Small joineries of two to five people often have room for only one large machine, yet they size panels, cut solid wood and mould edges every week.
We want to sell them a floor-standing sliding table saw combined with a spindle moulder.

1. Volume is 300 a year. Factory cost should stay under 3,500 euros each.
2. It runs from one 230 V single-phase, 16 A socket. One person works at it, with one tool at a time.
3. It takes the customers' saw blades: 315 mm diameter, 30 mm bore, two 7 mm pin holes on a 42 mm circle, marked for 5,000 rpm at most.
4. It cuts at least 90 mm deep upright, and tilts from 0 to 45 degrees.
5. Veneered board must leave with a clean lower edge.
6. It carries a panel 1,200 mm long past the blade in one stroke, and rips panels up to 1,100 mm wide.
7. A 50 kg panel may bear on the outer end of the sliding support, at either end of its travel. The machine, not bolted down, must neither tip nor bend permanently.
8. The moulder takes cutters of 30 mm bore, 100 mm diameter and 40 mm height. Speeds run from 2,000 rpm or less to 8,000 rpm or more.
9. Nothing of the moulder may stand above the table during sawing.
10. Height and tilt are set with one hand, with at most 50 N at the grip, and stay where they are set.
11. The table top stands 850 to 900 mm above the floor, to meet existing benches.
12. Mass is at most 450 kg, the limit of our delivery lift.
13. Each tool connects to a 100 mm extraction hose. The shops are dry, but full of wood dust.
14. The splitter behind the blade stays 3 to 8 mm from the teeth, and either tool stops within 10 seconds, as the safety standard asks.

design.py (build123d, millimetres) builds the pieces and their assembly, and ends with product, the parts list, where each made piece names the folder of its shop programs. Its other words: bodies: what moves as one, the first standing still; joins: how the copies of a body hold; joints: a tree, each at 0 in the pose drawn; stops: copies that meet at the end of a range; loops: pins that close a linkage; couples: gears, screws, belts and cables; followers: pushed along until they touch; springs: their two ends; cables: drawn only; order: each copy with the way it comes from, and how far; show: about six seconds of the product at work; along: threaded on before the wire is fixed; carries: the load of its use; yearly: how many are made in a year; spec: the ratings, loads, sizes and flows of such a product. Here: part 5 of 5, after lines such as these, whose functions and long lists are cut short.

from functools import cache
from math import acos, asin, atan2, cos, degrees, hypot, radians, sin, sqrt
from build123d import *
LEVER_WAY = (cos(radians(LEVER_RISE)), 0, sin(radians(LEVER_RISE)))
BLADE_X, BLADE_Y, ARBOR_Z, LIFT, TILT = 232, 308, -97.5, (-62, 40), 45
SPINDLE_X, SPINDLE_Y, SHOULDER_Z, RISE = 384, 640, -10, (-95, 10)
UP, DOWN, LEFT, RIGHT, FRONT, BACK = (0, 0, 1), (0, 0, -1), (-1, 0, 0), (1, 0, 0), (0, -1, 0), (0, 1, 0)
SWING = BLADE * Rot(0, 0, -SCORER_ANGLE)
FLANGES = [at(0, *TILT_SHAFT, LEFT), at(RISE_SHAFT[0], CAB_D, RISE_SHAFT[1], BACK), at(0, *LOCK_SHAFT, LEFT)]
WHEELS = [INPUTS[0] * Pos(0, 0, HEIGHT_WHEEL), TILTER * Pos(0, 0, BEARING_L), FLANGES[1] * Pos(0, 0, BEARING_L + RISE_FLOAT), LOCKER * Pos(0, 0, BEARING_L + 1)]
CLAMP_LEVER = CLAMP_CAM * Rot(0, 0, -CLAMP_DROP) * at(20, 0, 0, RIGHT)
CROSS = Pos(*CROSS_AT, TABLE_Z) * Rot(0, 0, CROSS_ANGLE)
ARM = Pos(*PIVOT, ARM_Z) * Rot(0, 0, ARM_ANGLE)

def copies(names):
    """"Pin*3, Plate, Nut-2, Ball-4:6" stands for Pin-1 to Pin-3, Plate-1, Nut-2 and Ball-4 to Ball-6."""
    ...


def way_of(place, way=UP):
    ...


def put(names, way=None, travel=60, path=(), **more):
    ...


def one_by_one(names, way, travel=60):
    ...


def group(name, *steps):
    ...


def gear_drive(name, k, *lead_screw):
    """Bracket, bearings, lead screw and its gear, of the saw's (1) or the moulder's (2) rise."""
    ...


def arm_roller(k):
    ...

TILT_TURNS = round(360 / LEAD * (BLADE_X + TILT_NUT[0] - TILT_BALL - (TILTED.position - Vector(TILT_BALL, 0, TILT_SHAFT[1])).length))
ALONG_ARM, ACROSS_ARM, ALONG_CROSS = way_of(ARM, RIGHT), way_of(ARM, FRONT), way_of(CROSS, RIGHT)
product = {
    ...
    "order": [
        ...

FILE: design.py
        group("arbor", put("Arbor housing"), put("Inner race-1, Outer race-1", LEFT), put("Bearing spring-1", RIGHT), put("@arbor shaft", RIGHT, 160), put("Key-1", BACK),
              *one_by_one("Journal spring, Scorer arm", LEFT, 110), put("@scorer", LEFT), put("Scorer screw*2", way_of(SWING, BACK))),
        group("flange", put("Blade flange"), put("Drive pin*2", RIGHT)), group("scorer flange", put("Scorer flange"), put("Scorer pin", RIGHT)),
        # The three belts are endless, and are slipped over their pulleys
        group("saw head", put("Arbor carrier"), put("@arbor", RIGHT, 100), put("Slide block, Slide fork, Lift nut", RIGHT), put("Carrier screw*6, Housing screw*4", LEFT),
              put("Motor spacer", RIGHT), put("Motor-1, Rotor-1", RIGHT, 80), put("Motor screw*4", LEFT), put("Arbor pulley, Saw pulley", LEFT, 120), put("Pulley screw", UP, 15),
              put("Saw belt", in_place="wound"), put("Scorer belt", in_place="wound"), put("Guide rod-1, Rear rod", UP, 260), put("@lift drive", DOWN, 130)),
        group("case", put("Chip wall"), put("Case end-1", FRONT), put("Case end-2", BACK), group("chute", put("Chip chute"), put("Case nut*3", RIGHT)), put("@chute", LEFT),
              put("Case lug-1", FRONT), put("Case lug-2", BACK), put("Chip stub", RIGHT)),

        group("saw", put("@cradle"), put("@saw head", LEFT, 400), put("Rod bolt-1, Rod bolt-3", UP), put("Rod bolt-2, Rod bolt-4", DOWN), put("Saw gear bolt*2, Tilt nut", FRONT), put("Tilt clip", LEFT, 30),
              put("@case", LEFT, 150), put("Case bolt*2", FRONT), put("Case bolt-3:4", BACK), put("Saw blade", path=[(-8, 0, 0), (0, 0, 260)]), put("Knife nut", path=[(5, 0, 0), (0, 0, 80)]),
              *one_by_one("@flange, Lock washer-4, Blade screw, Scorer blade, @scorer flange, Scorer bolt, Knife block, Riving knife, Knife plate, Knife bolt*2, Chip cover, Case screw*3", LEFT, 90),
              put("Trunnion-1", FRONT), put("Trunnion-2", BACK)),
        gear_drive("quill drive", 2, "Quill screw"),
        group("gear plate", put("Gear plate"), put("@quill drive", UP, 250), put("Moulder gear bolt*2, Guide rod-2", DOWN), put("Rod bolt-5", UP)),
        group("motor", put("Motor base"), put("Jack block", UP), put("Motor-2, Rotor-2", UP, 80), put("Base screw*4", DOWN), *one_by_one("Motor pulley, End washer-3, Lock washer-3, End screw-3", DOWN)),
        group("spindle", put("Spindle"), put("Cap pin*2", UP), put("Inner race-4, Outer race-4", DOWN, 460)),
        group("quill", put("Quill"), put("Inner race-3, Outer race-3", DOWN), put("Bearing spring-2", UP), put("@spindle", UP, 460), put("Key-2", RIGHT),
              put("Motor carrier", DOWN, 120), put("Quill bolt*4, Quill nut", DOWN), put("@motor", RIGHT, 160), put("Base bolt", DOWN), put("Base nut, Base lever", UP, 25), put("Belt knob", RIGHT),
              put("Sensor bar", DOWN), put("Sensor screw*2", DOWN), put("Belt sensor*4", FRONT), put("Sensor nut*4", FRONT),
              *one_by_one("Spindle pulley, End washer-1, Lock washer-1, End screw-1", DOWN, 100), put("Moulder belt", in_place="wound")),
        group("moulder", put("Quill housing"), put("@gear plate", DOWN, 90), put("Gear plate screw*4", DOWN), put("@quill", DOWN, 600), *one_by_one("End washer-2, Lock washer-2, End screw-2", DOWN), put("Quill pad", LEFT)),
        group("table", put("Table"), put("Table stud*4", DOWN), put("Levelling nut*4", DOWN), put("Levelling nut-5:8", DOWN), put("@moulder", DOWN, 170),
              put("Moulder screw-1, Moulder screw-3", path=[(0, 0, -35), (0, -200, 0)]), put("Moulder screw-2, Moulder screw-4", DOWN, 35),
              put("@saw", DOWN, 180), put("Trunnion screw*4", DOWN)),
        put("@table", UP, 600), put("Table nut*2", DOWN, 150), put("Table nut-3:4", path=[(0, 0, -200), (0, -50, 0)]),
        *[put(name, path=[(0, 0, -50), (200, 0, 0), (0, -120, 0)]) for name in ("Lock sleeve-1", "Thrust bearing-3", "Mitre gear-3")],
        put("Height shaft", FRONT, 160), put("Gear pin-3", RIGHT, 170), put("Lock sleeve-2", FRONT),
        group("pointer", put("Tilt pointer"), put("Pointer nut", BACK)), put("@pointer", FRONT, 160), put("Tilt screw, Quill lock", LEFT, 360),
        *[put(name, path=[(0, 0, 50), (-100, 0, 0), (0, 0, 200)]) for name in ("Thrust bearing-4", "Mitre gear-4")], put("Rise shaft", BACK, 160), put("Gear pin-4", path=[(-60, 0, 0), (0, 0, -60)]),
        *[step for k, place in enumerate(FLANGES, 1) for step in (put(f"Bearing flange-{k}, Bearing insert-{k}", way_of(place)), put(f"Flange screw-{2 * k - 1}:{2 * k}", way_of(place)))],
        put("Insert set screw-1", BACK, 10), put("Insert set screw-2", RIGHT, 10),

        group("box", put("Control box"), put("Contactor, Transformer, Fuse holder, Motor brake", FRONT, 160), put("Unit screw*8, Box gland", BACK), put("Box gland nut", FRONT, 160)),
        group("panel", put("Control panel"), *one_by_one("Earth stud, Earth stud nut", BACK), put("Selector, Selector knob", FRONT), put("Start switch, Emergency stop-1, Speed lamp*4", FRONT), put("Switch nut*3, Lamp nut*4", BACK),
              put("@box", BACK), put("Box screw*4", FRONT)),
        put("@panel", FRONT, 180), put("Panel screw*4", FRONT),

        put("Ball cage", UP), put("Ball*10", LEFT, 20), put("Ball-11:20", RIGHT, 20),
        group("carriage", put("Carriage"), put("Wire race-5:8", FRONT, 2010)), put("@carriage", FRONT, 2000),
        put("Carriage stop*2", LEFT), put("Park body, Park pin", LEFT), put("Side nut-2:3", BACK, 900), put("Side nut-1, Mitre bar", FRONT, 200), put("Shoe nut", BACK, 600), put("Handle", LEFT),
        put("Rail cap-1, Carriage cap-1", FRONT), put("Rail screw*2, Carriage screw*2", FRONT), put("Rail cap-2, Carriage cap-2", BACK), put("Rail screw-3:4, Carriage screw-3:4", BACK),

        group("arm", put("Arm tube"), put("Arm sleeve", way_of(ARM, BACK)),
              *[step for k in (1, 2, 3, 4) for step in (arm_roller(k), put(f"@axle {k}", ALONG_ARM, 200))],
              put("Axle screw*4", way_of(ARM, BACK)), put("Axle screw-5:8", ACROSS_ARM),
              put("Arm cover-1", way_of(ARM, LEFT)), put("Arm cover-2", ALONG_ARM), put("Cover screw*2", ACROSS_ARM), put("Arm inner race-1, Arm outer race-1", DOWN), put("Arm inner race-2, Arm outer race-2", UP),
              put("Pivot shaft", DOWN, 220), put("Pivot collar", DOWN)),
        put("@arm", LEFT, 120), put("Pivot bolt", UP), group("jack", put("Jack screw"), put("Jack nut", UP)), put("@jack", DOWN),

        *[put(f"Collar screw-{k + 1}", way, 20) for k, way in enumerate((LEFT, RIGHT, FRONT, BACK))], put("Arm extension", ALONG_ARM, 680),
        group("rod", put("Support rod"), *one_by_one("Rod nut-2, Rod nut-1", DOWN, 120)), put("@rod", UP, 100), *one_by_one("Rod nut-3:4", DOWN),
        group("outrigger", put("Inner tube"), put("Long tube-1", FRONT), put("Long tube-2", BACK), *one_by_one("Outer tube, Quadrant", UP), put("Roller plate", DOWN), put("Roller bracket*2", UP),
              put("Panel roller", UP), put("Roller axle-1", FRONT), put("Roller axle-2", BACK),
              put("Index screw*2", UP), *one_by_one("Index block, Index washer*2, Index nut*2", DOWN), put("Index body, Index pin", DOWN)),
        put("@outrigger", UP, 80), put("Rod top nut", path=[(0, 0, 22), (100, 0, 0)]), put("Outrigger lever*2", LEFT),
        group("crosscut", put("Crosscut fence"), put("Lower fence nut-1, Upper fence nut-1", ALONG_CROSS, 370), put("Lower fence nut-2, Upper fence nut-2", way_of(CROSS, LEFT), 770),
              put("Fence pivot", DOWN), put("Fence post, Stop base", UP), put("Stop lever", UP), *one_by_one("Flip stop, Flip screw", way_of(CROSS, LEFT))),
        put("@crosscut", UP), put("Fence lever", DOWN, 70), *one_by_one("Edge shoe, Shoe screw, Shoe lever", UP),
        group("clamp", put("Clamp arm"), *one_by_one("Clamp spring, Clamp plunger", UP, 160), put("Clamp pad", DOWN), put("Clamp cam", UP), put("Clamp pin", LEFT),
              *one_by_one("Clamp lever, Ball knob", way_of(CLAMP_LEVER))),
        group("mitre fence", put("Mitre fence"), put("Mitre nut*2", RIGHT, 200), put("Mitre cap-1", LEFT), put("Mitre cap screw*2", LEFT), put("Mitre cap-2", RIGHT), put("Mitre cap screw-3:4", RIGHT)),
        put("Mitre body", UP), put("@mitre fence", UP, 70), put("Mitre screw*2", FRONT, 30), put("Mitre knob, Mitre lever, Clamp post", UP), put("@clamp", UP), put("Post lever", FRONT), put("Ball handle", LEFT),

        put("Table insert", UP), put("Insert screw*4", UP), *one_by_one("Outer ring, Inner ring, Cutter, Spindle spacer, Spindle cap, Spindle screw", UP, 120),
        *one_by_one("Inner extension, Side bolt*3, Outer extension, Joint bolt*3", RIGHT), put("Joint nut*3", LEFT), put("Rear extension", BACK), put("Rear bolt*3", path=[(0, 60, 0), (0, 0, -150)]),
        put("Strut", DOWN), put("Strut bolt*2", BACK, 25), put("Strut nut-1", FRONT, 70), put("Strut nut-2", path=[(0, -20, 0), (100, 0, 0)]), put("Door", RIGHT), put("Door screw*4", RIGHT),
        group("leg", put("Upper leg"), put("Lower leg", DOWN, 120), put("Levelling foot", DOWN), put("Leg screw", FRONT), put("Leg screw nut", BACK), put("Leg plug", UP)),
        put("@leg", RIGHT), put("Leg bolt*2", RIGHT), put("Leg nut*2", LEFT),
        group("support", put("Hose support"), put("Support nut-1", DOWN)), put("@support", UP), put("Support nut-2", DOWN),
        put("Rip scale, Bar spacer*4", FRONT), put("Fence bar", FRONT), put("Bar screw*2, Outer bar screw*2", BACK, 35), put("Bar extension", RIGHT), put("Bar set screw", DOWN), put("Bar key", BACK),
        group("rip fence", put("Rip carrier"), put("Rip cam", FRONT, 80), put("Cam pin", LEFT, 120), put("Lock lever", FRONT), put("Lock rod", UP), put("Lock eccentric", DOWN), put("Eccentric pin", FRONT, 40),
              put("Profile lever", LEVER_WAY), put("Pull bar", DOWN), put("Clamp strip", LEFT), put("Pull screw*2", LEFT, 90), put("Pull nut*2", path=[(9.2, 0, 0), (0, 0, -40)]), put("Rip fence", BACK, 260)),
        put("@rip fence", RIGHT, 800), put("Bar stop*2", DOWN),
        put("Handwheel-1", FRONT), put("Handwheel-2, Quill knob", LEFT), put("Handwheel-3", BACK), *[put(f"Wheel pin-{k + 1}", way_of(place, RIGHT), 100) for k, place in enumerate(WHEELS)], put("Wheel knob", FRONT),

        group("hood fences", put("Hood base"), put("Hood body, Hood wing*2", UP), put("Hood lid", UP), put("Dust outlet", RIGHT), put("Fence block*2", UP), put("Block screw*4", DOWN),
              *[step for k in (1, 2) for step in (group(f"fence {k}", put(f"Hood fence-{k}"), put(f"Ram nut-{k}", BACK, 300), put(f"Fence ram-{k}", RIGHT)), put(f"@fence {k}", LEFT, 150))],
              put("Setting knob*2", RIGHT), put("Ram knob*2, Locking knob*2", UP)),
        put("@hood fences", UP, 140), put("Lever spacer*2", UP), put("Hood lever*2", UP, 160),
        group("feeder", put("Feeder post"), put("Feeder arm", RIGHT, 300), *one_by_one("Feeder joint, Feeder yoke, Arm plug-1", LEFT, 120), put("Arm plug-2", RIGHT), put("Feeder knob*4", UP),
              put("Feeder rod*3", UP, 230), put("Rod knob*2", FRONT, 25), put("Rod knob-3", BACK), put("Pressure plate", RIGHT, 15), put("Plate screw*2", RIGHT, 15),
              *one_by_one("Wheel spring, Spring screw-1", BACK), put("Wheel block", DOWN), put("Spring screw-2", UP), *one_by_one("Feeder wheel, Wheel screw", RIGHT)),
        put("@feeder", UP, 150), put("Feeder screw*4", UP, 20),
        group("guard", put("Right guard"), put("Left guard", LEFT)), put("@guard", UP, 80), *one_by_one("Guard washer-1, Guard bolt", LEFT), *one_by_one("Guard washer-2, Guard nut", RIGHT),
        put("Push stick", path=[(0, 0, 5), (0, -60, 0)]), put("Ring cover", path=[(0, 0, 4), (0, 60, 0)])],
    "show": [
        {"move": {"park": 10, "rip lock": 30, "main switch": 90, "selector": 90}, "seconds": 0.5},
        {"move": {"cage": -250, "carriage": -250, "rip": 300, "height wheel": 5400, "saw motor": 720}, "seconds": 1.5},
        {"move": {"cage": 400, "carriage": 400, "rip lock": 0, "saw motor": 2880}, "seconds": 2.5, "steady": True},
        {"move": {"cage": 0, "carriage": 0, "height wheel": 0, "selector": 0, "moulder motor": 1440}, "seconds": 1.5},
        {"move": {"tilt wheel": TILT_TURNS}, "seconds": 1.5}],
    "carries": [{"on": copies("Long tube*2"), "newtons": 500}],
    "spec": {
        "volts": 230, "watts": 2800,
        "work": [{"drive": "height wheel", "by": "hand", "out": "lift", "travel": LIFT[1] - LIFT[0], "newtons": 400},
                 {"drive": "rise wheel", "by": "hand", "out": "quill", "travel": RISE[1] - RISE[0], "newtons": 400}]},
}
